Makers of large foam shapes, such as boat plugs, film sets and casting patterns, now cut them on gantry mills that fill a hall and cannot get behind an undercut. They need a floor-mounted six-axis milling robot arm with its own cutting spindle and a stand for spare tools. It must work a block from all sides, from close to its foot out to full stretch. On some jobs the same arm carries heavier cutting heads or a block gripper, so its payload is well above the weight of a foam spindle.

Integrators buy about 300 a year. It is a middle-priced industrial machine: cost matters, but not ahead of stiffness and service life. The control cabinet, spindle inverter, chiller and compressed air stand apart and are supplied by others.

| Need | Target or limit |
|---|---|
| Payload, cutting head included | 210 kg, centred up to 200 mm ahead of the tool face and 150 mm to its side |
| Reach, turning axis to wrist centre | 2.7 m |
| Turning about the foot | full circle, no blind sector |
| Joint speed | 100°/s for the three main axes, 150°/s for the wrist |
| Return to a taught point | within 0.1 mm |
| Mass with spindle and tool stand | at most 1,300 kg |
| Cutting | at least 7 kW and 20,000 rpm |
| Tools | holders to ISO 7388-1 size 30, at least five within reach |
| Tool face | ISO 9409-1-125-6-M10 |
| Supply | 600 V drive link, 24 V, air at 6 bar, coolant |
| Surroundings | indoors, 5 to 40 °C, foam dust |
| Power failure | the arm holds its pose |

# The design

## What full stretch asks of the joints

Gravity pulls hardest with the whole payload held straight out. The shoulder (A2) stands 350 mm ahead of the turning axis (A1). A lower arm of 1,150 mm and a forearm of 1,200 mm then put the wrist centre at 2.7 m. The tool face is 215 mm further on and the load centre 200 mm beyond that.

- Load at the shoulder: 210 × 9.81 × 2.77 m = 5.7 kN m.
- Own weight at the shoulder, from estimated masses: 190 kg at 0.5 m, 160 kg at 1.3 m and 95 kg at 2.2 m, or 5.0 kN m.
- Elbow (A3): 3.3 kN m from the load and 1.2 from own weight, together 4.5 kN m.
- A4 and A5: 210 × 9.81 × 0.44 m = 0.91 kN m. A6: 0.31 kN m.

## Choices that shape the arm

| Question | Chosen | Rejected, and why |
|---|---|---|
| Shoulder, 10.7 kN m | gas-loaded cylinder beside a 6.5 kN m drive | The drive alone is 4.2 kN m short. A coil spring for the same pull stores (34.5 kN)² / (2 × 42.4 kN/m) = 14 kJ; at 195 J/kg that is about 72 kg of wire. |
| Elbow drive | motor and reducer at the elbow | A linkage from the column locks at dead centres 180° apart, and this elbow turns through 275°. |
| Wrist motors | A4 and A5 behind the elbow, A6 in the forearm tube | Two 10 kg motors moved 1.3 m forward add 0.26 kN m at the elbow, over half its reserve. |
| End stop of A1 | sliding stop | A fixed finger stops the column's lug at about ±173° and leaves a blind sector. |

## Holding up the shoulder

The cylinder pulls on a pin about 200 mm from A2. A 63 mm bore and 36 mm rod leave 2,099 mm². With the arm upright, 1.7 litres of nitrogen stand at 115 bar and 20 °C. Going forward draws the rod out 244 mm and pushes 0.51 litre of oil into two accumulators. In a slow move the pressure reaches 115 × 1.7 / 1.19 = 164 bar: 34.5 kN on a 190 mm lever, or 6.55 kN m. The drive keeps 4.2 kN m.

The price comes with the lower arm 30° ahead of upright and the forearm laid back over the shoulder. The pull then works with the load: 26 kN × 0.162 m = 4.2 kN m, plus 1.45 from load and arms, leaves the drive 5.7 kN m to hold.

Fast strokes heat the gas. I estimate 260 bar from a 55 °C start; the accumulators are rated 350 bar. The two hold 1.9 litres and come charged to 115 × 1.7 / 1.9 = 103 bar at 20 °C; oil brings them to 115.

Gas at 55 °C also takes the laid-back case to 4.2 × 328 / 293 + 1.45 = 6.2 kN m of the drive's 6.5, a thin reserve on estimated masses. That sets the charge: 130 bar would spare the drive 0.9 kN m at full stretch, but ask 6.8 of it here.

## Six drives from two motor sizes

Cycloidal reducers carry each joint on their own preloaded bearings, so the castings need no separate main bearings, apart from a support on the far side of A5. One servo size drives A1 to A3 (30 N m at stall) and a smaller one the wrist (12 N m). Each has a brake and a resolver.

| Axis | Ratio | Holding need, kN m | Rated / peak, kN m | Speed |
|---|---|---|---|---|
| A1 | 247 | none | 4.4 / 10 | 123°/s |
| A2 | 251 | 6.2 | 6.5 / 16 | 115°/s |
| A3 | 237 | 4.5 | 4.9 / 12 | 112°/s |
| A4 | 153 | 0.91 | 1.4 / 3.3 | 179°/s |
| A5 | 158 | 0.91 | 1.2 / 3.0 | 172°/s |
| A6 | 141 | 0.31 | 0.6 / 1.5 | 219°/s |

Motor 6 is the fastest: 36.5 × 141 = 5,150 rpm. At 76 V per 1,000 rpm it needs 391 V before the drop in its windings, and a 600 V link gives 424 V.

## Getting torque past the elbow

The shafts to A4 and A5 are 915 mm long and turn at up to 4,600 rpm. A solid 19 mm bar would whirl near 2,800 rpm. A 30 × 2 mm tube does so near 5,800 rpm, before its slimmer ends and the give of its sleeves lower that; by how much has to be worked out, as it must stay clear of 4,600. The ends slide in toothed sleeves, so motors lift out without pressing anything.

The swing head is a fork round a narrow neck. Reducer 5 locates it on one side; a roller bearing on the other floats axially, so the two do not fight. A6 passes through two mitre pairs and three spur gears. With 0.06 mm of play per mesh, its four meshes move a cutter tip 620 mm from the axis by 0.046 mm in all.

## Stops that allow more than a turn

The column's lug pushes a finger that slides 62 mm each way, which gives ±185°. At a radius of 295 mm, A1's peak torque presses with 10 / 0.295 = 34 kN. A2 and A3 meet polyurethane buffers 3° past their range. On A2 peak torque gives 68 kN on 1,820 mm², or 37 MPa; the load's 4.2 kN m on top makes it 47 at full stretch, and about 5.2 kN m makes it 50 at the rear stop with the forearm held out backward. Sample pads must show that this leaves some of the 17 mm over their screws.

The stops are for peak torque and set-up speed. At full speed the payload alone carries ½ × 210 × 6.7² = 4.7 kJ, so the controller must brake first. In a runaway a two-channel watch on position and speed must cut the drives and drop the brakes early enough for the arm to stand before its stops. This need is still missed: the braking distance of A1 to A3 at full load, and the heat it leaves in brakes built for holding, have to be worked out for this and may cost speed near the ends of their ranges.

## Materials and processes at 300 a year

| Pieces | Material | Process and what it asks |
|---|---|---|
| Base, column, lower arm, neck | ductile iron | sand cast with cores; mostly 2° draft, 4 mm stock on machined faces |
| Forearm, swing head | aluminium A356 | the same; about 2.6 times lighter by volume, where weight loads A2 and A3 |
| Motor carrier, gear housing, round covers | aluminium 6061-T6 | turned, then milled and drilled |
| Oval cover, spindle plates | aluminium 6061-T6 | milled from plate |
| Spur gears | 16MnCr5 | hobbed, case-hardened, bores ground, flanks honed |
| Pinion, cross and hollow shafts, piston rod, pins | 42CrMo4 | turned; seal tracks and the hollow shaft's seats ground |
| Tool flange, couplings, sleeves | steel C45 | turned |
| Cylinder eye, head, rod eye | S355 | flame cut, bored |
| Box, brackets | S235 | laser cut, folded |
| Tool stand | S235 tube and plate | sawn or laser cut, welded |
| Tool forks | acetal | laser cut, grip bevelled |

Hard moulds for castings this large are a poor bet at 300 a year, and sand cores give closed box sections. Motors, reducers, bearings, mitre gears, accumulators and seals are bought.

## Spindle and tools

The bought spindle gives 8 kW at 24,000 rpm, is liquid-cooled and takes size 30 holders. Two plates bolt it to the standard flange. Six acetal forks hold the tools by the groove of their flange. The farthest holder is 2.3 m from A1, within reach.

## Cables, air and coolant

Power and data enter a box on the base, rise through a tube with a 104 mm clear bore on A1, and beyond the column continue in two conduits. The bundles are untwisted in the middle of A1's range. Air and coolant come aboard on a bracket outside the box, so none of their joints lies inside the box.

## Building and servicing

1. Join base and column on a turning stand, because the reducer's screws go in from below; then anchor the base.
2. Add the lower arm, motors 1 and 2, the forearm and motor 3; both arms come with their reducers already fitted.
3. Build the wrist drive on a bench, mount it, then add the swing head and motors 4 and 5.
4. Fit the counterbalance, box, cables and hoses; fill with oil, the counterbalance to 115 bar at 20 °C with the arm upright.
5. Add spindle and tool stand; zero each axis with a gauge pin in its notch.

A loop of slack lets the wrist come forward far enough to unplug motor 6.

## Check against the brief

| Target | Verdict |
|---|---|
| 210 kg at the stated offsets | not shown yet: at full stretch A3 holds 4.5 of 4.9 kN m, and with the forearm laid back and gas at 55 °C A2 holds 6.2 of 6.5 kN m; with under a tenth to spare, the masses must first be worked out from the model; to be tested with warm gas |
| 2.7 m reach | met, 2,696 mm with the lower arm at its limit, 5° above level |
| Full circle | met, 370° |
| Near the foot, all sides | not shown yet: low in front, the joint ranges alone bring the wrist centre in to 0.44 m from A1; how much of that the castings leave free, and the largest block the cutter gets round, have to be laid out |
| Speeds | met, at least 112°/s and 172°/s; the pauses that full load needs have to be worked out, then tested |
| 0.1 mm return | to be tested; there are no encoders on the outputs |
| 1,300 kg | met by estimate, 1,155 kg |
| 7 kW, 20,000 rpm | met, 8 kW and 24,000 rpm |
| Size 30 holders, five tools | met, six holders, five of them with cutters |
| Tool face | met, six M10 on a 125 mm circle, 80 mm bore |
| Supply | met at the brief's speeds, where motor 2 needs the most, 318 of 424 V; the windings' drop at top speed has to be worked out |
| 5 to 40 °C, dust | to be tested; rod, box and joints are sealed |
| Holds its pose | to be tested; every joint motor has a brake, but motor 2's must hold 6,200 / 251 = 25 N m, which its order doesn't name yet |
| Stiffness, service life | not shown; sag under cutting force and the hours of reducers, bearings and cables have to be worked out |
| Middle price | not costed; castings and bought units must be priced |

Weak spots still open:

- At top speed motors 2 and 3 sustain only about 4.3 and 4.1 kN m at their joints, so long fast runs with full load need pauses, both at full stretch and with the forearm laid back. Buyers must be asked what runs they need.
- The spindle's hoses limit A4 and A6 to about half a turn each way. Typical cutting paths must be tried against that.
- Thick places in the castings (the column's pivot boss, the root of the lower arm's fork, the forearm's buffer block) freeze late. The first castings must be cut open.

I have not yet worked the braking distances into the model that follows. They hold up its release.

design.py (build123d, millimetres) builds the pieces and their assembly, and ends with product, the parts list, where each made piece names the folder of its shop programs. Its other words: bodies: what moves as one, the first standing still; joins: how the copies of a body hold; joints: a tree, each at 0 in the pose drawn; stops: copies that meet at the end of a range; loops: pins that close a linkage; couples: gears, screws, belts and cables; followers: pushed along until they touch; cables: drawn only; order: each copy with the way it comes from, and how far; show: about six seconds of the product at work; stands: false if it is held, hung or bolted down; mounted: what a wall, door or bench holds; pushed: stays until it is moved on; slings: cloth or cord fast to two bodies; yearly: how many are made in a year; spec: the ratings, loads, sizes and flows of such a product; drives: what moves each axis; tools: tool points with their payload. Part 1 of 6:

FILE: design.py
"""Six-axis milling robot: 210 kg payload, 2.7 m reach, with its router spindle and tool rack.

Each link has a frame of its own on its axis: X forward along the link, Y to the robot's left.
"""
import math
from collections import namedtuple
from functools import cache

from build123d import *


UP, DOWN, LEFT, RIGHT, FRONT, BACK = (0, 0, 1), (0, 0, -1), (0, 1, 0), (0, -1, 0), (1, 0, 0), (-1, 0, 0)
CUT = Mode.SUBTRACT


def face(way, x=0, y=0, z=0):
    """The plane through a point that looks the given way."""
    return Plane((x, y, z), LEFT if way[0] else FRONT, way)


def polar(r, angle):
    return r * math.cos(math.radians(angle)), r * math.sin(math.radians(angle))


def ring(count, pcd, start=0):
    return [polar(pcd / 2, start + 360 * k / count) for k in range(count)]


def grid(x, y):
    return [(x, y), (-x, y), (-x, -y), (x, -y)]


def radial(plane, r, angle):
    """The plane that looks outward from a round of radius r about the given plane's axis."""
    out = plane.from_local_coords(polar(1, angle)) - plane.origin
    return Plane(plane.origin + out * r, plane.z_dir, out)


# fan: the screws stand in two opposite groups, so many degrees apart
Ring = namedtuple("Ring", "count pcd m start fan", defaults=[0, 0])
Gear = namedtuple("Gear", "module teeth width bore key")
Bearing = namedtuple("Bearing", "bore outside width")
Motor = namedtuple("Motor", "flange plate body corner length pilot bolts shaft shaft_l key plugs bearing")
Reducer = namedtuple("Reducer", "length flange_d flange pilot tail race carrier bore case_bolts carrier_bolts crank_r sun", defaults=[0, 0])
# kind: tap (blind), nut (tapped through), clear, ream; sink: diameter and depth of a counterbore
Holes = namedtuple("Holes", "plane points kind d depth sink pitch", defaults=[None, None])
# steps: diameter and depth of each bore; faced: diameter that is faced off, lift high
Seat = namedtuple("Seat", "plane steps faced lift", defaults=[0, 6])
# a flat that is milled down to its plane from lift above it
Flat = namedtuple("Flat", "plane length width radius lift")
# a groove in a face for the O-ring of that bore
Groove = namedtuple("Groove", "plane bore")
# a slot along the plane's X, which holds a dowel sideways only
Slot = namedtuple("Slot", "plane d depth")
CENTRE = [(0, 0)]


def spots(bolts):
    if bolts.fan:
        group = bolts.count // 2
        return [polar(bolts.pcd / 2, side + bolts.fan * (k - (group - 1) / 2)) for side in (0, 180) for k in range(group)]
    return ring(bolts.count, bolts.pcd, bolts.start)


def tapped(plane, bolts, depth):
    return Holes(plane, spots(bolts), "tap", bolts.m, depth)


def passed(plane, bolts, depth, sink=0):
    return Holes(plane, spots(bolts), "clear", CLEAR[bolts.m], depth, (SINK[bolts.m], sink) if sink else None)


def dowel_spot(reducer):
    return polar(reducer.carrier_bolts.pcd / 2, 90 if reducer.carrier_bolts.fan else 0)


def slotted(plane, spot, centre, d, depth):
    """A pilot or a first dowel centres the piece and this pin only sets its angle, so the slot points at that centre"""
    spot, centre = plane.from_local_coords(spot), plane.from_local_coords(centre)
    return Slot(Plane(spot, spot - centre, plane.z_dir), d, depth)


def dowel_slot(plane, reducer):
    return slotted(plane, dowel_spot(reducer), *CENTRE, DOWEL_D, DOWEL_DEPTH)


def pinned(plane, points):
    return Holes(plane, points, "ream", DOWEL_D, DOWEL_DEPTH)


def slot_and_hole(plane, points):
    return slotted(plane, *points, DOWEL_D, DOWEL_DEPTH), pinned(plane, points[1:])


def oil_hole(plane, depth):
    return Holes(plane, CENTRE, "nut", PLUG_D, depth, pitch=FINE)


def earth_hole(plane):
    return Holes(plane, CENTRE, "tap", 6, 10)  # its face is left bare of paint


# ---- Standard sizes
PITCH = {3: 0.5, 4: 0.7, 5: 0.8, 6: 1, 8: 1.25, 10: 1.5, 12: 1.75, 16: 2, 24: 3}
CLEAR = {3: 3.4, 4: 4.5, 5: 5.5, 6: 6.6, 8: 9, 10: 11, 12: 13.5, 16: 17.5, 24: 25}
SINK = {4: 8, 5: 10, 6: 11, 8: 15, 10: 18, 12: 20, 16: 26}
CAP_HEAD = {3: (5.5, 2.5), 4: (7, 3), 5: (8.5, 4), 6: (10, 5), 8: (13, 6), 10: (16, 8), 12: (18, 10), 16: (24, 14)}  # ISO 4762: head, key
KEY = {4: (4, 2.5, 1.8), 5: (5, 3, 2.3), 6: (6, 3.5, 2.8), 8: (7, 4, 3.3), 10: (8, 5, 3.3), 14: (6, 4, 2.1)}  # DIN 6885, 14 in its low form: height, depth in shaft, depth in hub
FINE = 1.5  # pitch of plug and port threads
SLIP, PRESS, SEAT = 0.04, 0.03, 0.01  # play of a spigot in its H7 bore, interference of a press fit and of a bearing seat
STOCK, DRAFT, LEAD = 4, 2, 1  # on castings: machining stock, draft, lead-in chamfer
POINT_ANGLE = 118
DOWEL_D, DOWEL_L, PLUG_D, PLUG_L = 8, 16, 12, 8
DOWEL_DEPTH, SLOT_PLAY = DOWEL_L / 2 + 1, (2, SLIP / 2)  # play of a pin along and across its slot
CORD, CORD_DEPTH, CORD_WIDTH = 3, 2.5, 4  # O-ring and its groove
CARRIER_CORD, MOTOR_CORD, WRIST_CORD, SMALL_CORD = 170, 140, 115, 70  # bores of the O-rings that lie in the screwed faces
FIXTURE_D = 6.6  # holes that hold a casting on the machine table

# ---- Axes
A2_X, A2_Z, ARM_L, FORE_L, A4_Z, HEAD_L = 350, 675, 1150, 1200, -41, 215
POSE = {"A1": 70, "A2": -117, "A3": 71, "A4": 72, "A5": 73, "A6": -41}
RANGE = {"A1": (-185, 185), "A2": (-140, -5), "A3": (-120, 155), "A4": (-350, 350), "A5": (-125, 125), "A6": (-350, 350)}
ZERO = {"A1": -20, "A2": -120, "A3": 110}  # where each gauge pin finds its notch; the wrist is zeroed stretched out
OVERTRAVEL = 3  # from the ends of the ranges of A2 and A3 to their buffers

# ---- Motors and reducers
MAIN_MOTOR = Motor(190, 20, 170, 96, 280, 130, Ring(4, 215, 12, 45), 32, 58, 10, ((24, 110), (-24, 205)), Bearing(40, 62, 12))
WRIST_MOTOR = Motor(126, 14, 116, 65, 225, 110, Ring(4, 145, 8, 45), 19, 40, 6, ((14, 125), (-14, 185)), Bearing(25, 42, 9))
MOTOR_SPIGOT, PLUG_RISE, PLUG_REACH = 4, 22, 62
GEAR_SEAT = MAIN_MOTOR.shaft_l + 1  # the hub on a main motor is longer than the shaft, so that its screw draws it onto the shoulder
R1 = Reducer(105, 484, (8, 34), 400, 388, 372, 340, 144, Ring(20, 446, 16), Ring(16, 305, 16, 11.25), 115, 140)
R2 = Reducer(145, 395, (65, 105), 334, 322, 306, 280, 54, Ring(24, 366, 16), Ring(16, 246, 16, 11.25), 72, 30)
R3 = Reducer(115, 325, (40, 66), 284, 272, 260, 240, 54, Ring(24, 304, 10, 7.5), Ring(18, 210, 12, 10), 64, 30)
R4 = Reducer(102, 236, (65, 90), 196, 196, 184, 165, 57, Ring(18, 216, 10), Ring(12, 144, 10, fan=15))  # a straight driver passes the neck's drum on both sides
R5 = Reducer(64, 200, (34, 52), 166, 160, 148, 128, 37, Ring(16, 183, 8), Ring(14, 112, 10, 180 / 14))  # at 75 N m its carrier screws hold 4400 N m by friction
R6 = Reducer(56, 196, (8, 26), 156, 120, 142, 124, 20, Ring(12, 176, 8, 15), Ring(12, 102, 8, 15))
PILOT_L, CASE_START, CARRIER_SINK, ECCENTRIC = 12, 8, 6, 2
R5_COLLAR_D, R5_COLLARS = 136, [(18, 21), (60, R5.length)]  # on carrier 5: they preload its two main bearings against the rib of the case
CRANK_D, CAM_D, CRANK_GEAR_W, DISC_LOBES, INPUT_D, INPUT_BEARING = 34, 46, 16, 39, 45, (17, 25)
A1_PINION, A1_WHEEL = Gear(2.5, 24, 30, 32, 10), Gear(2.5, 104, 25, 124, 0)
WRIST_PINION, WHEEL_4, WHEEL_5 = Gear(2, 22, 20, 17, 5), Gear(2, 60, 18, 50, 14), Gear(2, 60, 18, 30, 8)
TRANSFER_GEAR, IDLER_GEAR = Gear(2, 32, 15, 12, 4), Gear(2, 32, 18, 28 - 2 * SEAT, 0)
MITRE_5, MITRE_6 = Gear(2, 30, 12, 30, 8), Gear(1.5, 24, 8, 12, 4)
MITRE_HUB = {MITRE_5: (44, 53), MITRE_6: (24, 32)}  # diameter, mounting distance
MITRE_PRESS = 0.025  # keyed, on ground seats
BACKLASH, SHIM = 0.03, 1  # each tooth is so much thinner; the wrist's meshes then let a cutter's tip float by less than 0.05
B6001, B6003, B6005, B6907, NCF2916 = Bearing(12, 28, 8), Bearing(17, 35, 10), Bearing(25, 47, 12), Bearing(35, 55, 10), Bearing(80, 110, 19)
B22207, B22210, HK1210, AXK1226 = Bearing(35, 72, 28), Bearing(50, 90, 28), Bearing(12, 16, 10), Bearing(12.1, 26, 4)
TUBE_SEAL, INPUT_SEAL, PINION_SEAL, TRUNNION_SEAL, SCREW_SEAL = Bearing(120, 140, 10), Bearing(45, 62, 8), Bearing(19, 30, 7), Bearing(80, 95, 5), Bearing(10.7, 16, 1.5)
BUFFER_W, BUFFER_H, BUFFER_T, BUFFER_GRIP = 50, 40, 32, 7  # peak torque gives 37 MPa on A2 and 31 on A3, and squeezes the hard pad by about 10 of the 17 over its screw
TERMINAL_T, TERMINAL_L, TERMINAL_Z = 1.5, 22, 4.5

# ---- Base: a square with cut corners, X toward the front corner
FOOT_Z, FOOT = (6, 32), (415, 490, 490)  # distance of the sides, of the corners and of the rear corner
BASE_ROWS = [(30, 385, 450, 335), (175, 318, 375, 330), (200, 290, 345, 325)]  # height, then as FOOT
BASE_WALL, BASE_CEILING, BASE_TOP, COLLAR_D = 16, 180, 228, 400
# The roof bends the posts between the windows, so the wall thickens inward up to a haunch (height, width), and more so in the two narrow rear posts
BASE_TOP_WALL, BASE_HAUNCH, REAR_POST_EXTRA = 26, (14, 16), 18
BASE_WINDOW, BASE_WINDOW_Z, FOOT_PAD = (256, 80, 26), 124, (62, 300)
CABLE_WAY, CABLE_WAY_Z = (200, 100, 40), 112  # takes the cables from the connector box, and beside them the hoses
ANCHOR_AT, ANCHOR_SPAN, ANCHOR_Z, ANCHOR_D = 384, 85, 30, 54
SIDES = (45, 135, 225, 315)
ANCHORS = Holes(face(UP, z=ANCHOR_Z), [tuple(Vector(ANCHOR_AT, s * ANCHOR_SPAN).rotate(Axis.Z, a))[:2] for a in SIDES for s in (-1, 1)], "clear", CLEAR[24], ANCHOR_Z)
TUBE_D, TUBE_BORE, TUBE_Z = TUBE_SEAL.bore, 112, (204, 471)
TUBE_BUSH = (104, 12, 6)  # keeps the cables off both edges of the bore: its own bore, length in the tube, collar
GUIDE_X, GUIDE_Z, GUIDE = -292, 204, (45, 290, 55)  # sliding stop of A1
GUIDE_FLOOR, GUIDE_END, GUIDE_ROD_D, GUIDE_ROD_Z, STOP_PAD = 20, 25, 24, 38, (45, 35, 30)
SLIDER, SLIDER_FOOT, LUG_R, LUG_D = (44, 24, 84), 56, 295, 44  # SLIDER: width, thickness and top of its finger
LUG_H, LUG_KNEE, LUG_ROOT = 44, 264, 215  # the lug on the column widens at 45 degrees from its knee to its root
BASE_BOLTS = passed(face(DOWN, z=BASE_CEILING), R1.carrier_bolts, BASE_TOP - BASE_CEILING, 13)
GUIDE_TAPS = Holes(face(UP, GUIDE_X, 0, GUIDE_Z), [(0, 40 * (k - 2.5)) for k in range(6)], "tap", 12, 21)
BOX_Z = 36
BOX_TAPS = Holes(face(UP, -420, 0, BOX_Z), grid(36, 60), "tap", 8, 16)
BASE_SEATS = [Seat(face(UP, z=BASE_TOP + CARRIER_SINK), [(R1.carrier, CARRIER_SINK), (TUBE_D - 3 * PRESS, BASE_TOP + CARRIER_SINK - TUBE_Z[0]), (TUBE_BORE, 60)], COLLAR_D + 8)]
BASE_FLATS = [Flat(GUIDE_TAPS.plane, 56, GUIDE[1] + 12, 12, 6), Flat(BOX_TAPS.plane, 124, 164, 12, 6)]
ANCHOR_SEATS = [Seat(face(UP, x, y, ANCHOR_Z), [], ANCHOR_D, 2.5) for x, y in ANCHORS.points]
BASE_PINS = Holes(face(UP, z=FOOT_Z[1]), [polar(398, a) for a in SIDES[::2]], "clear", 20, FOOT_Z[1])
BASE_FIXTURE = Holes(face(UP, z=FOOT_Z[1]), [polar(474, a + s) for a in (0, 90, 180, 270) for s in (-12, 12)], "clear", FIXTURE_D, FOOT_Z[1] - FOOT_Z[0])
BASE_GROOVE, BASE_EARTH = Groove(face(UP, z=BASE_TOP), CARRIER_CORD), earth_hole(face(DOWN, -220, 0, BASE_CEILING))
BASE_DRAIN = oil_hole(face(DOWN, R1.bore / 2, 0, BASE_CEILING), BASE_TOP - BASE_CEILING)
BASE_HOLES = [ANCHORS, BASE_PINS, BASE_BOLTS, GUIDE_TAPS, BOX_TAPS, BASE_DRAIN, BASE_EARTH]
BASE_SLOT = dowel_slot(BASE_GROOVE.plane, R1)

# ---- Column
RING_D, RING_Z = R1.flange_d, BASE_TOP + R1.flange[1]
SKIRT = [(242, 338), (246, 342), (246, 352), (222, 404, 150), (176, 462, 150), (100, 500, 150), (0, 505)]
NOTCH_W, NOTCH_H, NOTCH_R = 32, 43, 222
PIVOT_X, PIVOT_Z, PIVOT_Y, PIVOT_BOSS_D, PIVOT_WELL = -430, 640, -195, 116, (64, -90)
CHEEK = [(A2_X, A2_Z, 212), (60, 590, 120), (-105, 412, 64), (170, 420, 70)]  # discs that the side outline wraps
CHEEK_PLAN = [(580, 128), (130, 208), (-200, 150)], [(-200, -96), (130, -100), (580, -96)]  # arcs of the left and the right face
TAIL = [(PIVOT_X, PIVOT_Z, 74), (-240, 492, 48), (-120, 435, 40), (-20, 430, 40), (-20, 668, 40)]
TAIL_PLAN = [(40, 152), (-260, 122), (-520, 36)], [(-520, -84), (-220, -126), (40, -104)]
TAIL_LINING = (8, 11, 5)  # at the three points of its arc, the right wall, which carries the counterbalance past the hatch, is so much thicker inward
TAIL_CORE_PLAN = TAIL_PLAN[0], [(x, y + more) for (x, y), more in zip(TAIL_PLAN[1], TAIL_LINING)]
CHEEK_EDGE, TAIL_EDGE, COLUMN_WALL = 44, 20, 12
MOTOR_WELL = [(A2_X, A2_Z, 155), (A2_X - 50, A2_Z - 22, 125)]
TAIL_WINDOW = [(-62, 628, 8), (-345, 618, 14), (-345, 590, 14), (-142, 484, 14)]
HATCH = [(60, 125, 50), (-252, 101, 20), (-305, 50, 20), (-305, -50, 20), (-252, -101, 20), (-66, -101, 20), (60, -62, 40)]
GEAR_ROOM = [(0, 250), (196, 250), (196, 385), (150, 446), (0, 446)]
DECK_Z, M1_X = 472, -A1_PINION.module * (A1_PINION.teeth + A1_WHEEL.teeth) / 2
FLOOR_Z = DECK_Z - 2
M2_Y, R2_Y, SWEEP_Y, SHROUD_Y = 30, -5, -22, -50
CRESCENT_R, CRESCENT_ARC = (216, 216 + BUFFER_H), (-89, 5)
SWEEP_ARC = (CRESCENT_ARC[0] - RANGE["A2"][1] - OVERTRAVEL, CRESCENT_ARC[1] - RANGE["A2"][0] + OVERTRAVEL)
ANVIL_R, ANVIL_Y, ANVIL_ARC = (CRESCENT_R[0] + 4, CRESCENT_R[1] + 2), (SWEEP_Y - 2, -82), 22  # a block at each end of the sweep backs the whole face of a buffer
M1_FACE, M2_FACE, R2_FACE = face(UP, M1_X, 0, DECK_Z), face(LEFT, A2_X, M2_Y, A2_Z), face(RIGHT, A2_X, R2_Y, A2_Z)
RING_TAPS = tapped(face(DOWN, z=RING_Z), R1.case_bolts, 28)
M1_TAPS, M2_TAPS = tapped(M1_FACE, MAIN_MOTOR.bolts, 18), tapped(M2_FACE, MAIN_MOTOR.bolts, 18)
CHEEK_BOLTS = passed(M2_FACE, R2.carrier_bolts, M2_Y - R2_Y, 17)
PIVOT_DEPTH = 85
PIVOT_BOLT = Holes(face(LEFT, PIVOT_X, PIVOT_WELL[1] - STOCK, PIVOT_Z), CENTRE, "clear", CLEAR[16], 28)
RING_SEAT = Seat(RING_TAPS.plane, [(R1.pilot, PILOT_L + 2)], RING_D + 8)
TUBE_SEAT = Seat(face(DOWN, z=GEAR_ROOM[-1][1]), [(TUBE_SEAL.outside, TUBE_SEAL.width + 2), (TUBE_D + 4, 32)])
M1_SEAT = Seat(M1_FACE, [(MAIN_MOTOR.pilot, 6), (80, 90)])
M1_FLAT = Flat(M1_FACE, 178, 178, 17, 6)
M2_SEAT = Seat(M2_FACE, [(MAIN_MOTOR.pilot, 6), (72, 46)], 274)
R2_SEAT = Seat(R2_FACE.offset(CARRIER_SINK), [(R2.carrier, CARRIER_SINK)], R2.pilot + 6)
PIVOT_SEAT = Seat(face(RIGHT, PIVOT_X, PIVOT_Y, PIVOT_Z), [(B22210.bore, PIVOT_DEPTH)], PIVOT_BOSS_D + 8)
WELL_SEAT = Seat(PIVOT_BOLT.plane, [], 28)
RATING_FACE, RATING_PLATE, SKIRT_BOSS = face(LEFT, 65, 210, 626), (112, 72, 4), (104, (-92, 175), 354, 398)  # SKIRT_BOSS: diameter, place, bottom, top
SPARE_TAPS = Holes(face(LEFT, 35, 204, 568), [(-15, 0), (15, 0)], "nut", 8, 20)  # for a further conduit holder
SPARE_SEATS = [Seat(SPARE_TAPS.plane.shift_origin(SPARE_TAPS.plane.from_local_coords(p)), [], 18) for p in SPARE_TAPS.points]
COLUMN_SEATS = [RING_SEAT, TUBE_SEAT, M1_SEAT, M2_SEAT, R2_SEAT, PIVOT_SEAT, WELL_SEAT, *SPARE_SEATS]
COLUMN_OIL = [oil_hole(radial(face(UP, z=322), RING_D / 2, a), 48) for a in (-63, -117)]
COLUMN_FILLERS = oil_hole(face(UP, z=FLOOR_Z), FLOOR_Z - GEAR_ROOM[-1][1])._replace(points=[(-40, -80), (0, 100)])  # filler and vent
COLUMN_GROOVES, COLUMN_EARTH = [Groove(R2_FACE, CARRIER_CORD), Groove(M1_FACE, MOTOR_CORD), Groove(M2_FACE, MOTOR_CORD)], earth_hole(face(UP, -35, 98, FLOOR_Z))
COLUMN_HOLES = [RING_TAPS, M1_TAPS, M2_TAPS, CHEEK_BOLTS, PIVOT_BOLT, COLUMN_EARTH, SPARE_TAPS, COLUMN_FILLERS, *COLUMN_OIL]
COLUMN_SLOT = dowel_slot(R2_FACE, R2)

# ---- Lower arm: Z points to its back
ARM_PARTING, ARM_WALL, ARM_EDGE, ARM_FACET = -215, 14, 24, (58, 50)
ARM_ROWS = [(-40, 197, -114, -345), (130, 189, -114, -352), (290, 160, -130, -360), (450, 134, -155, -364), (610, 121, -175, -365),
            (770, 120, -184, -365), (910, 130, -185, -364), (1040, 149, -184, -360), (1150, 160, -182, -355)]  # X, half width, inner and outer face
HUB_D, ELBOW_D, DISH_D, DISH_Y, RECESS_D, RECESS_Y = 408, 328, 350, -195, 250, -212
HUB_Y, R3_Y = R2_Y - R2.flange[1], -184
MOUTH_CUT = [(-300, ARM_PARTING - 3), (-25, ARM_PARTING - 3), (85, -380), (-300, -380)]
MOUTH_ARCH = (-40, -12, 290)
ELBOW_CUT = [(925, -380), (1400, -380), (1400, -205)]
ROD_PIN_AT, ROD_PIN_D, BALANCER_Y, FORK_Y = (30, 200), 30, -245, (-176, -310)
# In the cored fork the rod's bearing and spacers stand between two machined faces: the shoulder of the stepped pin,
# and a boss on the inner cheek that is spot-faced through the wider bore of the outer one
FORK_CORE, FORK_BOSS_D, PIN_STEP_D, FORK_GAP, FORK_PLAY = 48, 44, 48, 44, 0.3
FORK_BOSS_DEPTH = BALANCER_Y + FORK_GAP / 2 - FORK_Y[1]
FORK_LUG = [(*ROD_PIN_AT, 58), (200, 135, 26)]
LIFT_LUG, LIFT_HOLE_D, CORE_HOLE_X, CORE_HOLE_D = [(205, 208, 32), (170, 160, 30), (238, 146, 22)], 24, 760, 50
R3_FACE = face(LEFT, ARM_L, R3_Y)
BLOCK_R, BLOCK_ARC, BLOCK_Y = (194, 236), (-9, 27), (-124, -124 - BUFFER_W)
STOP_LUG_ARC, STOP_LUG_Y = (BLOCK_ARC[1] - RANGE["A3"][0] + OVERTRAVEL, 360 + BLOCK_ARC[0] - RANGE["A3"][1] - OVERTRAVEL), BLOCK_Y[0]
HUB_TAPS = tapped(face(LEFT, y=HUB_Y), R2.case_bolts, 29)
ELBOW_BOLTS = passed(face(RIGHT, ARM_L, RECESS_Y), R3.carrier_bolts, R3_Y - RECESS_Y)
ELBOW_COVER_D, ELBOW_COVER_T, ELBOW_PORT_D, ELBOW_COVER_BOLTS = 176, 5, 130, Ring(4, 156, 5, 45)
ELBOW_COVER_TAPS = tapped(ELBOW_BOLTS.plane, ELBOW_COVER_BOLTS, 10)
PIN_FACE, PIN_HEAD, PIN_BOLTS = face(RIGHT, ROD_PIN_AT[0], FORK_Y[1], ROD_PIN_AT[1]), (80, 8), Ring(2, 64, 8, -20)
PIN_TAPS, PIN_L = tapped(PIN_FACE, PIN_BOLTS, 15), 112
HUB_SEAT = Seat(HUB_TAPS.plane, [(R2.pilot, PILOT_L + 2)], HUB_D + 4)
R3_SEAT = Seat(R3_FACE.offset(CARRIER_SINK), [(R3.carrier, CARRIER_SINK)], ELBOW_D + 4)
RECESS_SEAT = Seat(ELBOW_BOLTS.plane, [(ELBOW_PORT_D, 40)], RECESS_D - 20)
PIN_SEAT = Seat(PIN_FACE, [(PIN_STEP_D, FORK_BOSS_DEPTH), (ROD_PIN_D, PIN_L + 2)], PIN_HEAD[0] + 6, 30)
ARM_SEATS = [HUB_SEAT, R3_SEAT, RECESS_SEAT, PIN_SEAT]
ARM_GROOVE, ARM_SLOT, ARM_EARTH = Groove(R3_FACE, CARRIER_CORD), dowel_slot(R3_FACE, R3), earth_hole(face(RIGHT, 70, DISH_Y, -60))
ARM_PAD_X, ARM_PAD_Y, ARM_BOSSES = (200, 865), -368, [(x, z) for x in (480, 640) for z in (-62, 62)]
CLAMP_SPAN, CLAMP_RISE, CONDUIT_D = 44, 50, 50
ARM_CLAMP_TAPS = [Holes(face(RIGHT, x, ARM_PAD_Y), [(0, -CLAMP_SPAN), (0, CLAMP_SPAN)], "tap", 8, 12) for x in ARM_PAD_X]
ARM_FLATS = [Flat(taps.plane, 44, 130, 12, 6) for taps in ARM_CLAMP_TAPS]
ARM_OIL = [oil_hole(face(RIGHT, x, DISH_Y, z), 22) for x, z in ((-70, -115), (-70, 115))]


def buffer_seats(plane, r, arc):
    """The tapped end faces of a rib that runs through an arc about the plane's axis."""
    ends = [(radial(plane, r, angle), way) for angle, way in zip(arc, (1, -1))]
    return [Holes(Plane(end.origin, end.x_dir, end.y_dir * way), CENTRE, "tap", 8, 16) for end, way in ends]


A2_BUFFERS = buffer_seats(face(RIGHT, y=SWEEP_Y - 5 - BUFFER_W / 2), sum(CRESCENT_R) / 2, CRESCENT_ARC)
ARM_HOLES = [HUB_TAPS, ELBOW_BOLTS, ELBOW_COVER_TAPS, PIN_TAPS, Holes(face(LEFT, y=-182), [(LIFT_LUG[0][0], -LIFT_LUG[0][1])], "clear", LIFT_HOLE_D, 33), *ARM_CLAMP_TAPS, *ARM_OIL, *A2_BUFFERS, ARM_EARTH]

# ---- Forearm
FORE_BACK, FORE_FRONT, FORE_WALL, WRIST_D = -195, 757, 12, R4.flange_d
FORE_ROWS = [(FORE_BACK - STOCK, -205, 158, 98, 98, 5), (-80, -204, 162, 108, 106, 4.6), (40, -198, 158, 116, 110, 4), (160, -188, 137, 121, 112, 3.4), (280, -175, 108, 121, 115, 2.8),
             (400, -165, 89, 119, 117, 2.3), (520, -160, 80, 118, 118, 2), (640, -159, 77, 118, 118, 2), (FORE_FRONT + STOCK, -159, 77, 118, 118, 2)]  # X, bottom, top, left, right, fullness
M3_Y, FORE_HUB_Y, FORE_HUB_D, BULKHEAD_Y = 100, R3_Y + R3.flange[1], 332, (-46, -32)
SHAFT_OFFSET = WRIST_PINION.module * (WRIST_PINION.teeth + WHEEL_4.teeth) / 2
SHAFT_Z = (A4_Z + SHAFT_OFFSET, A4_Z - SHAFT_OFFSET)
TOP_PAD_X, TOP_PAD_Z, TOP_PAD = (-172, 203), 170, (40, 124)
SPIGOT_D, SPIGOT_L, SPIGOT_FIT, END_WALL = 190, 21, 6, (24, 36)
M3_FACE = face(LEFT, y=M3_Y)
M3_TAPS = tapped(M3_FACE, MAIN_MOTOR.bolts, 18)
M3_FLAT = Flat(face(LEFT, 28, M3_Y), 256, 200, 30, 26)
M3_SEAT = Seat(M3_FACE, [(MAIN_MOTOR.pilot, 36)])
FORE_HUB_TAPS = tapped(face(RIGHT, y=FORE_HUB_Y), R3.case_bolts, 22)
FORE_HUB_SEAT = Seat(FORE_HUB_TAPS.plane, [(R3.pilot, PILOT_L + 2)], FORE_HUB_D + 6)
BULKHEAD_SEAT = Seat(face(RIGHT, y=BULKHEAD_Y[0] + 2), [(INPUT_SEAL.outside, INPUT_SEAL.width), (INPUT_D + 5, 18)], 72, 4)
REAR_TAPS = [Holes(face(BACK, FORE_BACK, 0, z), spots(WRIST_MOTOR.bolts), "tap", 8, 18) for z in SHAFT_Z]
REAR_SEATS = [Seat(taps.plane, [(WRIST_MOTOR.pilot, END_WALL[0] + 6)]) for taps in REAR_TAPS]
REAR_FLAT = Flat(face(BACK, FORE_BACK, 0, -20), 210, 390, 12, 6)
FRONT_FACE = face(FRONT, FORE_FRONT, 0, A4_Z)
LONG_SPOTS = [p for p in spots(R4.case_bolts) if 30 < abs(p[1]) < 100]
SHORT_SPOTS = [p for p in spots(R4.case_bolts) if p not in LONG_SPOTS]
FRONT_TAPS = Holes(FRONT_FACE, LONG_SPOTS, "tap", 10, 29)
FRONT_SEAT = Seat(FRONT_FACE, [(SPIGOT_D, END_WALL[1] + 6)], WRIST_D + 8)
COUPLING_WAYS = [Seat(face(FRONT, FORE_FRONT - END_WALL[1] - 2, 0, z), [], 38, END_WALL[1] + 4) for z in SHAFT_Z]
FORE_SEATS = [M3_SEAT, FORE_HUB_SEAT, BULKHEAD_SEAT, *REAR_SEATS, FRONT_SEAT, *COUPLING_WAYS]
TOP_TAPS = [Holes(face(UP, x, 0, TOP_PAD_Z), [(0, -40), (0, 40)], "tap", 10, 14) for x in TOP_PAD_X]
FORE_FLATS = [M3_FLAT, REAR_FLAT, *[Flat(taps.plane, TOP_PAD[0] + 12, TOP_PAD[1] + 12, 12, 6) for taps in TOP_TAPS]]
A3_BUFFERS = buffer_seats(face(RIGHT, y=sum(BLOCK_Y) / 2), sum(BLOCK_R) / 2, BLOCK_ARC)
FORE_OIL = [oil_hole(radial(face(RIGHT, y=-96), FORE_HUB_D / 2, a), 30) for a in (75, 105)]
FORE_HOLES = [M3_TAPS, FORE_HUB_TAPS, *REAR_TAPS, FRONT_TAPS, *TOP_TAPS, *A3_BUFFERS, *FORE_OIL]

# ---- Wrist neck and swing head, from the wrist centre
NECK_X, NECK_FLANGE, DRUM_D, DRUM_Y, CHAMBER_D, CHAMBER_Y = -205, (180, 17), 144, 48, 92, -33
NECK_ROWS = [(-190, -61, 61, 61, 61, 2), (-160, -53, 53, 53, 53, 2.2), (-125, -50, 50, 46, 46, 2.6), (-85, -50, 50, 45, 45, 3), (-40, -50, 50, 45, 45, 3)]
NECK_BEARING_X, CROSS_BORE, TRUNNION_Y = (NECK_X, -115), 40, 46
R4_FACE, R5_FACE = face(BACK, NECK_X), face(LEFT, y=DRUM_Y - CARRIER_SINK)
NECK_BOLTS = passed(face(FRONT, NECK_X + NECK_FLANGE[1]), R4.carrier_bolts, NECK_FLANGE[1])
NECK_COLLAR_D = 125  # outside it the flange is faced for the heads of its screws
TRUNNION_BOLTS = Ring(6, 60, 6, 30)
TRUNNION_TAPS = Holes(face(RIGHT, y=-TRUNNION_Y), spots(TRUNNION_BOLTS), "nut", 6, TRUNNION_Y + CHAMBER_Y)
NECK_SEATS = [Seat(R4_FACE.offset(CARRIER_SINK), [(R4.carrier, CARRIER_SINK), (B6907.outside - SEAT, NECK_BEARING_X[1] + B6907.width - NECK_X + CARRIER_SINK)], NECK_FLANGE[0] + 8),
              Seat(R5_FACE.offset(CARRIER_SINK), [(R5.carrier, CARRIER_SINK)], DRUM_D + 4), Seat(TRUNNION_TAPS.plane, [(CROSS_BORE, 20)], DRUM_D + 4, 8)]
PORT_CAP = (47, 7)
PRESS_PORT = Seat(face(FRONT, DRUM_D / 2), [(PORT_CAP[0], 12), (40, 32)])  # lets a press ram reach the mitre gear, and the inner shaft pass with its gear on
NECK_SEATS += [PRESS_PORT]
NECK_CORE_D, NECK_GROOVES = 48, [Groove(R4_FACE, WRIST_CORD), Groove(TRUNNION_TAPS.plane, SMALL_CORD)]
NECK_OIL = [oil_hole(radial(face(RIGHT), DRUM_D / 2, a), 28) for a in (90, 270)]
NECK_HOLES = [NECK_BOLTS, tapped(R5_FACE, R5.carrier_bolts, 19), TRUNNION_TAPS, *NECK_OIL]
NECK_SLOTS = [dowel_slot(R4_FACE, R4), dowel_slot(R5_FACE, R5)]
HEAD_CHEEK_D, HEAD_GAP_Y, HEAD_LEFT, HEAD_RIGHT, NOSE_D = 228, 51, 116, -102, 200
R6_X, CROSS_X, GEAR_Y = 198, 108, -75
# The bearing pair of reducer 5 locates the head both ways along A5. The roller bearing in the other cheek floats, and takes up to 27 kN of its 132 kN static rating.
# Its outer ring is shrunk into the warmed head with its rib inward, so that it lies captive between shoulder and rollers
SUPPORT_PRESS, SUPPORT_FLOAT, TRUNNION_COLLAR = 0.04, 0.5, (89, 2)
NOSE_X = R6_X - R6.flange[1]
NOSE_PAD, NOSE_PAD_FACE = (32, 64, 6), face(DOWN, 153, 0, -NOSE_D / 2 - 1)
CROTCH = [(77, -16), (138, -102), (200, -102), (200, 102), (138, 102), (77, 16)]
HEAD_SIDE = [(0, 0, HEAD_CHEEK_D / 2), (98, 0, 72)]
IDLER_AT = (CROSS_X / 2, math.sqrt((TRANSFER_GEAR.module * TRANSFER_GEAR.teeth) ** 2 - (CROSS_X / 2) ** 2))
GEAR_POCKET = [(0, 0, NCF2916.outside / 2 + 2), (CROSS_X, 0, 37), (*IDLER_AT, 37)]
OVAL_COVER, COVER_T = [(-30, 0, 52), (45, -12, 76), (112, 0, 52), (45, 12, 76)], 10
OVAL_SPOTS = [(x, s * z) for x, z in ((-62, 26), (14, 71), (88, 64), (143, 26)) for s in (1, -1)]
ROUND_BOLTS, SLEEVE_BOLTS, SLEEVE_FLANGE = Ring(4, 215, 5), Ring(2, 53, 4, 90), (66, 8)
R5_FLANGE_Y = DRUM_Y - CARRIER_SINK + R5.flange[0]
R5_TAPS, R6_TAPS = tapped(face(LEFT, y=R5_FLANGE_Y), R5.case_bolts, 19), tapped(face(FRONT, NOSE_X), R6.case_bolts, 19)
ROUND_TAPS = tapped(face(LEFT, y=HEAD_LEFT), ROUND_BOLTS, 13)
OVAL_TAPS = Holes(face(RIGHT, y=HEAD_RIGHT), OVAL_SPOTS, "tap", 5, 12)
SLEEVE_TAPS = tapped(face(RIGHT, CROSS_X, GEAR_Y + SLEEVE_FLANGE[1]), SLEEVE_BOLTS, 10)
IDLER_HOLE, IDLER_SEAT = Holes(face(RIGHT, y=GEAR_Y), [IDLER_AT], "ream", 10, 10), Seat(face(DOWN, *IDLER_AT), [(10, 7)])  # head and cover each carry one end of the idler's pin
HEAD_OIL = [oil_hole(radial(face(FRONT, 131), NOSE_D / 2 - 1, a), 11) for a in (-45, 45)]  # filler and drain of reducer 6 and its mitre gears
HEAD_OIL_WAYS = [Holes(port.plane, CENTRE, "clear", PLUG_D - FINE, 80) for port in HEAD_OIL]
R5_SEAT = Seat(ROUND_TAPS.plane, [(R5.flange_d + 2, HEAD_LEFT - R5_FLANGE_Y), (R5.pilot, HEAD_LEFT - HEAD_GAP_Y + 2)], HEAD_CHEEK_D + 8)
R6_SEAT = Seat(R6_TAPS.plane, [(R6.pilot, PILOT_L + 1), (R6.tail + 2, R6.length - R6.flange[1] + 1), (42, NOSE_X - CROSS_X)], NOSE_D + 8)
SUPPORT_SEAT = Seat(face(RIGHT, y=GEAR_Y), [(NCF2916.outside - SUPPORT_PRESS, TRUNNION_COLLAR[1] + NCF2916.width + SUPPORT_FLOAT), (TRUNNION_SEAL.outside, -GEAR_Y - DRUM_Y + 5)])
SLEEVE_SEAT = Seat(face(RIGHT, CROSS_X, GEAR_Y), [(SLEEVE_FLANGE[0] + 1, SLEEVE_FLANGE[1]), (CROSS_BORE, -GEAR_Y)])
HEAD_SEATS = [R5_SEAT, R6_SEAT, SUPPORT_SEAT, SLEEVE_SEAT]
HEAD_FLAT = Flat(face(RIGHT, 28, HEAD_RIGHT), 300, 240, 12, 10)
HEAD_HOLES = [R5_TAPS, R6_TAPS, ROUND_TAPS, OVAL_TAPS, SLEEVE_TAPS, IDLER_HOLE, *HEAD_OIL_WAYS, *HEAD_OIL]

# ---- Wrist gear housing and shafts, along the forearm
SPLIT_X, POCKET_X, HOUSING_X = 826, 875, FORE_L + NECK_X - R4.flange[1]
CARRIER_L, HOUSING_L, POCKET_L = SPLIT_X - FORE_FRONT, HOUSING_X - SPLIT_X, POCKET_X - SPLIT_X
PINION_SPOTS, WHEEL_ROOM_D, PINION_ROOM_D, CENTRE_WAY_D = [(0, SHAFT_OFFSET), (0, -SHAFT_OFFSET)], 132, 52, 54
HOUSING_PINS = [(-78, 0), (78, 0)]
GUARD, GUARD_X, GUARD_SINK = (36, 1), 320, SPIGOT_L + 41  # a tube round each long shaft leads it into its coupling and keeps the leads of motor 6 off it
WAVE_SPRING = Bearing(29, 34.5, 1)  # behind the floating bearing of each pinion
CARRIER_BACK, CARRIER_FRONT, HOUSING_BACK, HOUSING_FRONT = face(DOWN, z=-SPIGOT_L), face(UP, z=CARRIER_L), face(DOWN), face(UP, z=HOUSING_L)
M6_TAPS, CARRIER_GROOVE = tapped(CARRIER_BACK, WRIST_MOTOR.bolts, 18), Groove(CARRIER_BACK, WRIST_CORD)
CARRIER_BOLTS = Holes(CARRIER_BACK, grid(78, 22), "clear", CLEAR[8], CARRIER_L + SPIGOT_L, (SINK[8], SPIGOT_L + 4))
CARRIER_WAYS = Holes(CARRIER_FRONT, LONG_SPOTS, "clear", CLEAR[10], CARRIER_L)
CARRIER_SLOT, CARRIER_PIN = slot_and_hole(CARRIER_FRONT, HOUSING_PINS)
CARRIER_HOLES = [M6_TAPS, CARRIER_BOLTS, CARRIER_WAYS, CARRIER_PIN]
CARRIER_SEATS = [*[Seat(face(DOWN, *p, -SPIGOT_L), [(GUARD[0] + 0.1, GUARD_SINK)]) for p in PINION_SPOTS],
                 *[Seat(face(UP, *p, CARRIER_L), [(B6003.outside - SEAT, B6003.width), (PINION_SEAL.outside, B6003.width + PINION_SEAL.width + 1), (24, 30)]) for p in PINION_SPOTS]]
SHORT_TAPS, HOUSING_WAYS = Holes(HOUSING_FRONT, SHORT_SPOTS, "tap", 10, 18), Holes(HOUSING_FRONT, LONG_SPOTS, "clear", CLEAR[10], HOUSING_L)
HOUSING_OIL = [oil_hole(radial(face(UP, z=POCKET_L / 2), WRIST_D / 2, a), 12) for a in (90, 270)]
HOUSING_HOLES = [SHORT_TAPS, HOUSING_WAYS, Holes(HOUSING_BACK, CARRIER_BOLTS.points, "tap", 8, 18), pinned(HOUSING_BACK, HOUSING_PINS), *HOUSING_OIL]
HOUSING_SEATS = [Seat(face(DOWN, *p, POCKET_L), [(B6003.outside + SEAT, B6003.width + WAVE_SPRING.width)]) for p in PINION_SPOTS]
HOUSING_SEATS += [Seat(seat.plane.offset(-B6003.width - WAVE_SPRING.width - 1), [], 28, 1) for seat in HOUSING_SEATS]
Keyway = namedtuple("Keyway", "d key at length")
SHAFT_D, COUPLING_D, COUPLING_L, COUPLING_GAP = WRIST_MOTOR.shaft, 32, 64, 4
# Motor 6 drives through a curved-tooth coupling, whose sleeve rocks on both hubs: it takes 0.3 of offset and passes no bending.
FLEX_HUB, FLEX_TEETH, FLEX_TEETH_AT, FLEX_SLEEVE, FLEX_RIB = (32, 25), Gear(1.5, 24, 8, 33.2, 0), 6, (48, 37), (26, 3)
SPLINE, COUPLING_HUB, HUB_PRESS, END_FLOAT = Gear(0.8, 20, 20, 14.4, 0), 31, 0.02, 2  # each long shaft slides in two greased toothed sleeves, and is shut in between motor shaft and pinion shaft with that float at each end
# Couplings and the hub on motor 6 slide on over their keys, and a set screw opposite the key locks each, so that no press loads a motor's bearings
HUB_SCREW = (5, 6)
COUPLING_LOCK, FLEX_LOCK = (Holes(face(BACK, -d / 2, 0, z), CENTRE, "nut", HUB_SCREW[0], (d - SHAFT_D) / 2 + 1) for d, z in ((COUPLING_D, 16), (FLEX_HUB[0], 20)))
PINION_SHAFT_X, SHAFT_6_X = 764, (FORE_FRONT - SPIGOT_L + WRIST_MOTOR.shaft_l + COUPLING_GAP, FORE_L - 14)
LONG_X = (FORE_BACK + WRIST_MOTOR.shaft_l + END_FLOAT, PINION_SHAFT_X - END_FLOAT)
WHEEL_X = {WHEEL_5: SPLIT_X + 2, WHEEL_4: POCKET_X - 2 - WHEEL_4.width}
SHAFT_TUBE, SHAFT_END_STEPS = (30, 2), [(SPLINE.module * (SPLINE.teeth + 2), SPLINE.width), (13.6, 36), (30, 42), (25.8, 62)]  # a tube, so that the shaft whirls only above the motor's top speed
SHAFT_TUBE_X = LONG_X[0] + SHAFT_END_STEPS[2][1], LONG_X[1] - SHAFT_END_STEPS[2][1]
SHAFT_6_STEPS = [(MITRE_6.bore, FORE_L - MITRE_HUB[MITRE_6][1]), (MITRE_6.bore + MITRE_PRESS, SHAFT_6_X[1])]
SHAFT_5_X = (SHAFT_6_X[0] + FLEX_HUB[1] + AXK1226.width, SHAFT_6_STEPS[0][1] - AXK1226.width)
WHEEL_BEARING_X = SPLIT_X - 2 - B6005.width  # takes the mesh force of the A5 wheel; its outer ring floats in the motor carrier
SHAFT_5_STEPS = [(B6005.bore + SEAT, WHEEL_BEARING_X + B6005.width), (WHEEL_5.bore + PRESS, WHEEL_X[WHEEL_5] + WHEEL_5.width), (34, FORE_L + NECK_X - 2), (B6907.bore + SEAT, FORE_L + NECK_X + B6907.width),
                 (40, FORE_L + NECK_BEARING_X[1]), (B6907.bore + SEAT, FORE_L - MITRE_HUB[MITRE_5][1] - SHIM), (MITRE_5.bore + MITRE_PRESS, SHAFT_5_X[1])]
SHAFT_5_BORE = 14
# Two needle cups stand behind the small mitre gear, so that it cannot tip the slim shaft. In use all seats are 16 N6 (15.980 to 15.991):
# only the front one lies under a gear, which closes it by 0.008 to 15.982, and its cup goes in after that gear.
NEEDLE_SEAT, NEEDLE_SPAN = HK1210.outside - SEAT, 30
NEEDLE_X = [WHEEL_BEARING_X, *[SHAFT_5_X[1] - 1 - HK1210.width - back for back in (NEEDLE_SPAN, 0)]]
PINION_SHAFT_STEPS = [(SHAFT_D, SPLIT_X - B6003.width), (B6003.bore + SEAT, POCKET_X + B6003.width)]
PINION_HUB_D, GEAR_HUB = 27, (20, 3)
CROSS_START, NUT_Y, NUT_THREAD = MITRE_HUB[MITRE_6][1] + SHIM, GEAR_HUB[1] + TRANSFER_GEAR.width - GEAR_Y, (10, 0.75)
CROSS_STEPS = [(15, FORE_L - SHAFT_6_X[1]), (B6001.bore + SEAT, NUT_Y - 2), (8.8, NUT_Y), (NUT_THREAD[0], NUT_Y + 8.5)]  # the nut clamps gears, bearings and spacer against the head
CROSS_SPACER, SHAFT_NUT = Bearing(B6001.bore + 0.1, 16, -GEAR_Y - CROSS_START - 2 * B6001.width), Bearing(NUT_THREAD[0], 18, 7.6)
PINION_KEYS = [Keyway(SHAFT_D, 6, PINION_SHAFT_X + 16, 25), Keyway(B6003.bore, 5, (SPLIT_X + POCKET_X) / 2, 25)]
SHAFT_5_KEYS = [Keyway(30, 8, WHEEL_X[WHEEL_5] + 9, 14), Keyway(30, 8, SHAFT_5_X[1] - 9, 14)]
SHAFT_6_KEYS = [Keyway(12, 4, SHAFT_6_X[0] + FLEX_HUB[1] / 2, 20), Keyway(12, 4, SHAFT_6_X[1] - 9, 12)]
CROSS_KEYS = [Keyway(12, 4, 23, 12), Keyway(12, 4, NUT_Y - 10, 12)]
INPUT_KEYS = {MITRE_5: Keyway(30, 8, 44, 14), MITRE_6: CROSS_KEYS[0]}
CIRCLIP = {12: (11.5, 1), 25: (23.9, 1.2), 30: (28.6, 1.5), 50: (47, 2)}  # DIN 471: groove, thickness
TRUNNION_STEPS = [(CROSS_BORE - SLIP, TRUNNION_Y), (NCF2916.bore + 2 * SEAT, -GEAR_Y - TRUNNION_COLLAR[1]), (TRUNNION_COLLAR[0], -GEAR_Y)]
SLEEVE_STEPS = [(CROSS_BORE - SLIP, -GEAR_Y - SLEEVE_FLANGE[1]), (SLEEVE_FLANGE[0], -GEAR_Y)]
TRUNNION_HOLES, SLEEVE_HOLES = passed(face(UP, z=-GEAR_Y), TRUNNION_BOLTS, -GEAR_Y - TRUNNION_Y, 10), passed(face(UP, z=-GEAR_Y), SLEEVE_BOLTS, SLEEVE_FLANGE[1], 4)
GASKET_T, GASKET_SQUEEZED, COVER_SPIGOT, COVER_DISH, COVER_NOTCH = 1, 0.85, 8, 3, (20, 5)
ROUND_HOLES, ELBOW_COVER_HOLES = passed(face(UP, z=COVER_T), ROUND_BOLTS, COVER_T)._replace(sink=COVER_NOTCH), passed(face(UP, z=ELBOW_COVER_T), ELBOW_COVER_BOLTS, ELBOW_COVER_T)
OVAL_HOLES = Holes(face(UP, z=COVER_T), OVAL_SPOTS, "clear", CLEAR[5], COVER_T, (SINK[5], 4))
OVAL_OIL = oil_hole(face(UP, z=COVER_T), COVER_T)._replace(points=[(-36, 0), (128, 0)])

# ---- Tool flange, ISO 9409-1-125-6-M10
FLANGE_D, FLANGE_T, FLANGE_BORE, FLANGE_SPIGOT, ISO_BOLTS, ISO_PIN_D = 160, HEAD_L - R6_X, (80, 8), (50, 4), Ring(6, 125, 10, 30), 10
FLANGE_BOLTS = passed(face(UP), R6.carrier_bolts, FLANGE_T, 9)
ISO_TAPS, ISO_PIN = Holes(face(UP), spots(ISO_BOLTS), "nut", ISO_BOLTS.m, FLANGE_T), Holes(face(UP), [(-ISO_BOLTS.pcd / 2, 0)], "ream", ISO_PIN_D, 10)
FLANGE_GROOVE = Groove(face(DOWN, z=-FLANGE_T), SMALL_CORD)
FLANGE_HOLES, FLANGE_SLOT = [FLANGE_BOLTS, ISO_TAPS, ISO_PIN], dowel_slot(FLANGE_GROOVE.plane, R6)

# ---- Spindle and its two plates, on the flange face; Y runs up the spindle
PLATE_W, PLATE_Y, ADAPTER_Z, SPINDLE_PLATE_T = 200, (-232, 100), (-4, 21), 15
PLATE_SPOTS = [(x, y) for x in (-85, 85) for y in (85, -10, -105, -200)]
ADAPTER_BOLTS = passed(face(UP, z=ADAPTER_Z[1]), ISO_BOLTS, ADAPTER_Z[1], 11)
ADAPTER_SEAT = Seat(face(DOWN, z=ADAPTER_Z[0]), [(FLANGE_D, -ADAPTER_Z[0])])
ADAPTER_PINS = pinned(ADAPTER_BOLTS.plane, [(-85, 40), (85, -155)])
ADAPTER_HOLES = [ADAPTER_BOLTS, Holes(ADAPTER_BOLTS.plane, PLATE_SPOTS, "tap", 8, 17), ADAPTER_PINS]
ADAPTER_SLOT = slotted(face(DOWN), *ISO_PIN.points, *CENTRE, ISO_PIN_D, 11)

PLATE_BOLTS = Holes(face(UP, z=SPINDLE_PLATE_T), PLATE_SPOTS, "clear", CLEAR[8], SPINDLE_PLATE_T, (SINK[8], 9))
SPINDLE_BOLTS = Holes(face(DOWN), [(x, y) for x in (-42, 42) for y in (-60, 70, 200)], "clear", CLEAR[8], SPINDLE_PLATE_T, (SINK[8], 9))
SPINDLE_PINS = pinned(PLATE_BOLTS.plane, [(0, 60), (0, -200)])  # in the spindle's back: the plate has a slot for the upper one and a hole for the one near the nose
PLATE_SLOTS, PLATE_PINS = zip(slot_and_hole(SPINDLE_PINS.plane, SPINDLE_PINS.points), slot_and_hole(SPINDLE_BOLTS.plane, [(x, -y) for x, y in ADAPTER_PINS.points]))
PLATE_HOLES = [PLATE_BOLTS, SPINDLE_BOLTS, *PLATE_PINS]
SPINDLE_W, SPINDLE_Z, SPINDLE_NOSE, SPINDLE_BOX = 140, (-315, 85), [(100, -350), (132, -322), (126, -315)], (68, 140, 36, -132)
SPINDLE_TIP, SPINDLE_SHAFT_D, SPINDLE_STATOR = -367, 52, (66, 104, -230, -30)
SPINDLE_PORTS = [(-48, -25), (-10, -45), (40, -30)]
TAPER_D, TAPER_L = 31.75, 47.8  # ISO 7388-1 size 30, 7:24

# ---- Counterbalance, X from its rear pivot
# A fast full reach heats the gas: 250 bar from 20 C and 290 bar from 55 C, in accumulators for 350 bar.
BARREL, BARREL_X, BARREL_SINK, ROD_D, ROD_THREAD = (63, 75), (68, 382), 12, 36, (24, 2)  # the piston stays off the head with the buffer of A2 squeezed down to its screw
EYE_R, EYE_T, EYE_HALF, TIE_SPOTS, TIE_L = 70, 90, 55, grid(29, 40), 375
MANIFOLD_X, MANIFOLD_T, PORT_Z, PORT_THREAD = BARREL_X[1] - BARREL_SINK, 50, 112, 18
MANIFOLD_END = (PORT_Z + 4, 23)
MANIFOLD = [(0, -MANIFOLD_END[0], MANIFOLD_END[1]), (30, -45, 12), (30, 45, 12), (0, *MANIFOLD_END), (-30, 45, 12), (-30, -45, 12)]
GLAND_D, GLAND_BORE = 54, ROD_D + 0.1  # pressing in closes the bore by 0.05, which leaves 0.07 round the plated rod
GLAND_Z, GLAND_STEPS = 32, [(GLAND_D + 6, 38), (GLAND_D + 2 * PRESS, 66)]
ROD_SEAL, WIPER, PISTON_SEAL, GUIDE_RING = Bearing(ROD_D, 44, 6), Bearing(ROD_D, 42, 4), Bearing(55, BARREL[0], 6), Bearing(60, BARREL[0], 6)
PORT_SEAL, ACCUMULATOR_SEAL = Bearing(12.7, 18, 1.5), Bearing(18.7, 26, 1.5)  # bonded washers on spot faces, ISO 9974-1
PISTON_X, PISTON_L, ROD_EYE_R, ROD_EYE_T, ROD_SHOULDER, ROD_STUD = -505, 36, 52, 40, -86, 32
EYE_FACE = face(FRONT, BARREL_X[0] + BARREL_SINK)
EYE_SEATS = [Seat(face(RIGHT, y=-EYE_T / 2), [(B22210.outside - PRESS, (EYE_T + B22210.width) / 2), (80, EYE_T + 1)]), Seat(EYE_FACE, [(BARREL[1], BARREL_SINK)])]
TIE_TAPS = Holes(EYE_FACE, TIE_SPOTS, "tap", 12, 22)
EYE_VENT = Holes(EYE_FACE.offset(-BARREL_SINK), [(24, 0)], "clear", 5, 30)
MANIFOLD_SEAT = Seat(face(DOWN), [(BARREL[1], BARREL_SINK), (GLAND_STEPS[0][0] + 1, GLAND_STEPS[0][1]), (GLAND_D, MANIFOLD_T + 1)])
PORT_TAPS = Holes(face(DOWN), [(0, PORT_Z), (0, -PORT_Z)], "tap", PORT_THREAD, 22, (30, 1), FINE)
LINE_ENDS = [face(way, 0, way[1] * sum(MANIFOLD_END), 23) for way in (LEFT, RIGHT)]
LINE_TAPS = [oil_hole(end, 14)._replace(sink=(22, 3)) for end in LINE_ENDS]
GAUGE_TAP = oil_hole(face(BACK, -28, PORT_Z, 23), 24)._replace(sink=(22, 7))
MANIFOLD_HOLES = [Holes(face(DOWN), TIE_SPOTS, "clear", CLEAR[12], MANIFOLD_T), PORT_TAPS, *[Holes(end, CENTRE, "clear", 10.5, PORT_Z) for end in LINE_ENDS],
                  *LINE_TAPS, GAUGE_TAP]
ROD_EYE_SEAT = Seat(face(RIGHT, y=-ROD_EYE_T / 2), [(B22207.outside - PRESS, (ROD_EYE_T + B22207.width) / 2), (64, ROD_EYE_T + 1)])
ROD_EYE_TAP = Holes(face(BACK, ROD_SHOULDER), CENTRE, "tap", ROD_THREAD[0], ROD_STUD + 3, pitch=ROD_THREAD[1])
ACCUMULATOR_D, ACCUMULATOR_L, ACCUMULATOR_WALL = 128, 205, 10
BELLOWS_D, BELLOWS_FOLDS, BELLOWS_WALL, BELLOWS_Z, CUFF_L = (42, 78), 12, 0.8, MANIFOLD_T + 1, (16, 11)  # the folds hold 430 of cloth, and are drawn out to 305
BREATHER_D, BREATHER_SPOTS = 5, ring(3, sum(BELLOWS_D) / 2, -90)  # through the last fold, with gauze over them
CAP_BOLTS, CAP_D, CAP_T, PIVOT_COLLAR_D = Ring(3, 32, 8, 90), 110, 10, 60
CAP_L = EYE_T / 2 + 2 + CAP_T - B22210.width / 2
PIVOT_COLLAR_L = PIVOT_Y - BALANCER_Y - B22210.width / 2
PIVOT_STEPS = [(B22210.bore - SLIP, 0), (PIVOT_COLLAR_D, PIVOT_COLLAR_L), (B22210.bore, PIVOT_COLLAR_L + B22210.width - 0.5)]
PIVOT_PIN_TAPS = [tapped(face(UP, z=PIVOT_STEPS[-1][1]), CAP_BOLTS, 19), Holes(face(DOWN, z=1 - PIVOT_DEPTH), CENTRE, "tap", 16, 27)]
CAP_HOLES, ROD_PIN_HOLES = passed(face(UP, z=CAP_L), CAP_BOLTS, CAP_L), passed(face(UP, z=PIN_HEAD[1]), PIN_BOLTS, PIN_HEAD[1])
SPACER = Bearing(ROD_PIN_D + 0.02, 45, (FORK_GAP - FORK_PLAY - B22207.width) / 2)
SPACER_PILOT = (B22207.bore + 2 * SEAT, B22207.width / 2 - 1)  # pressed into the bearing, so that both spacers go into the fork with the eye

# ---- Connector box on the base's rear corner
SHEET, THICK_SHEET, BOX_W, BOX_X, BOX_TOP, POST = 3, 4, 260, (-352, -452, -556), 330, 20  # BOX_X: front, end of the roof, back
PANEL_KNEE, PANEL_LEAN, PANEL_L = 150, 32, 205.5
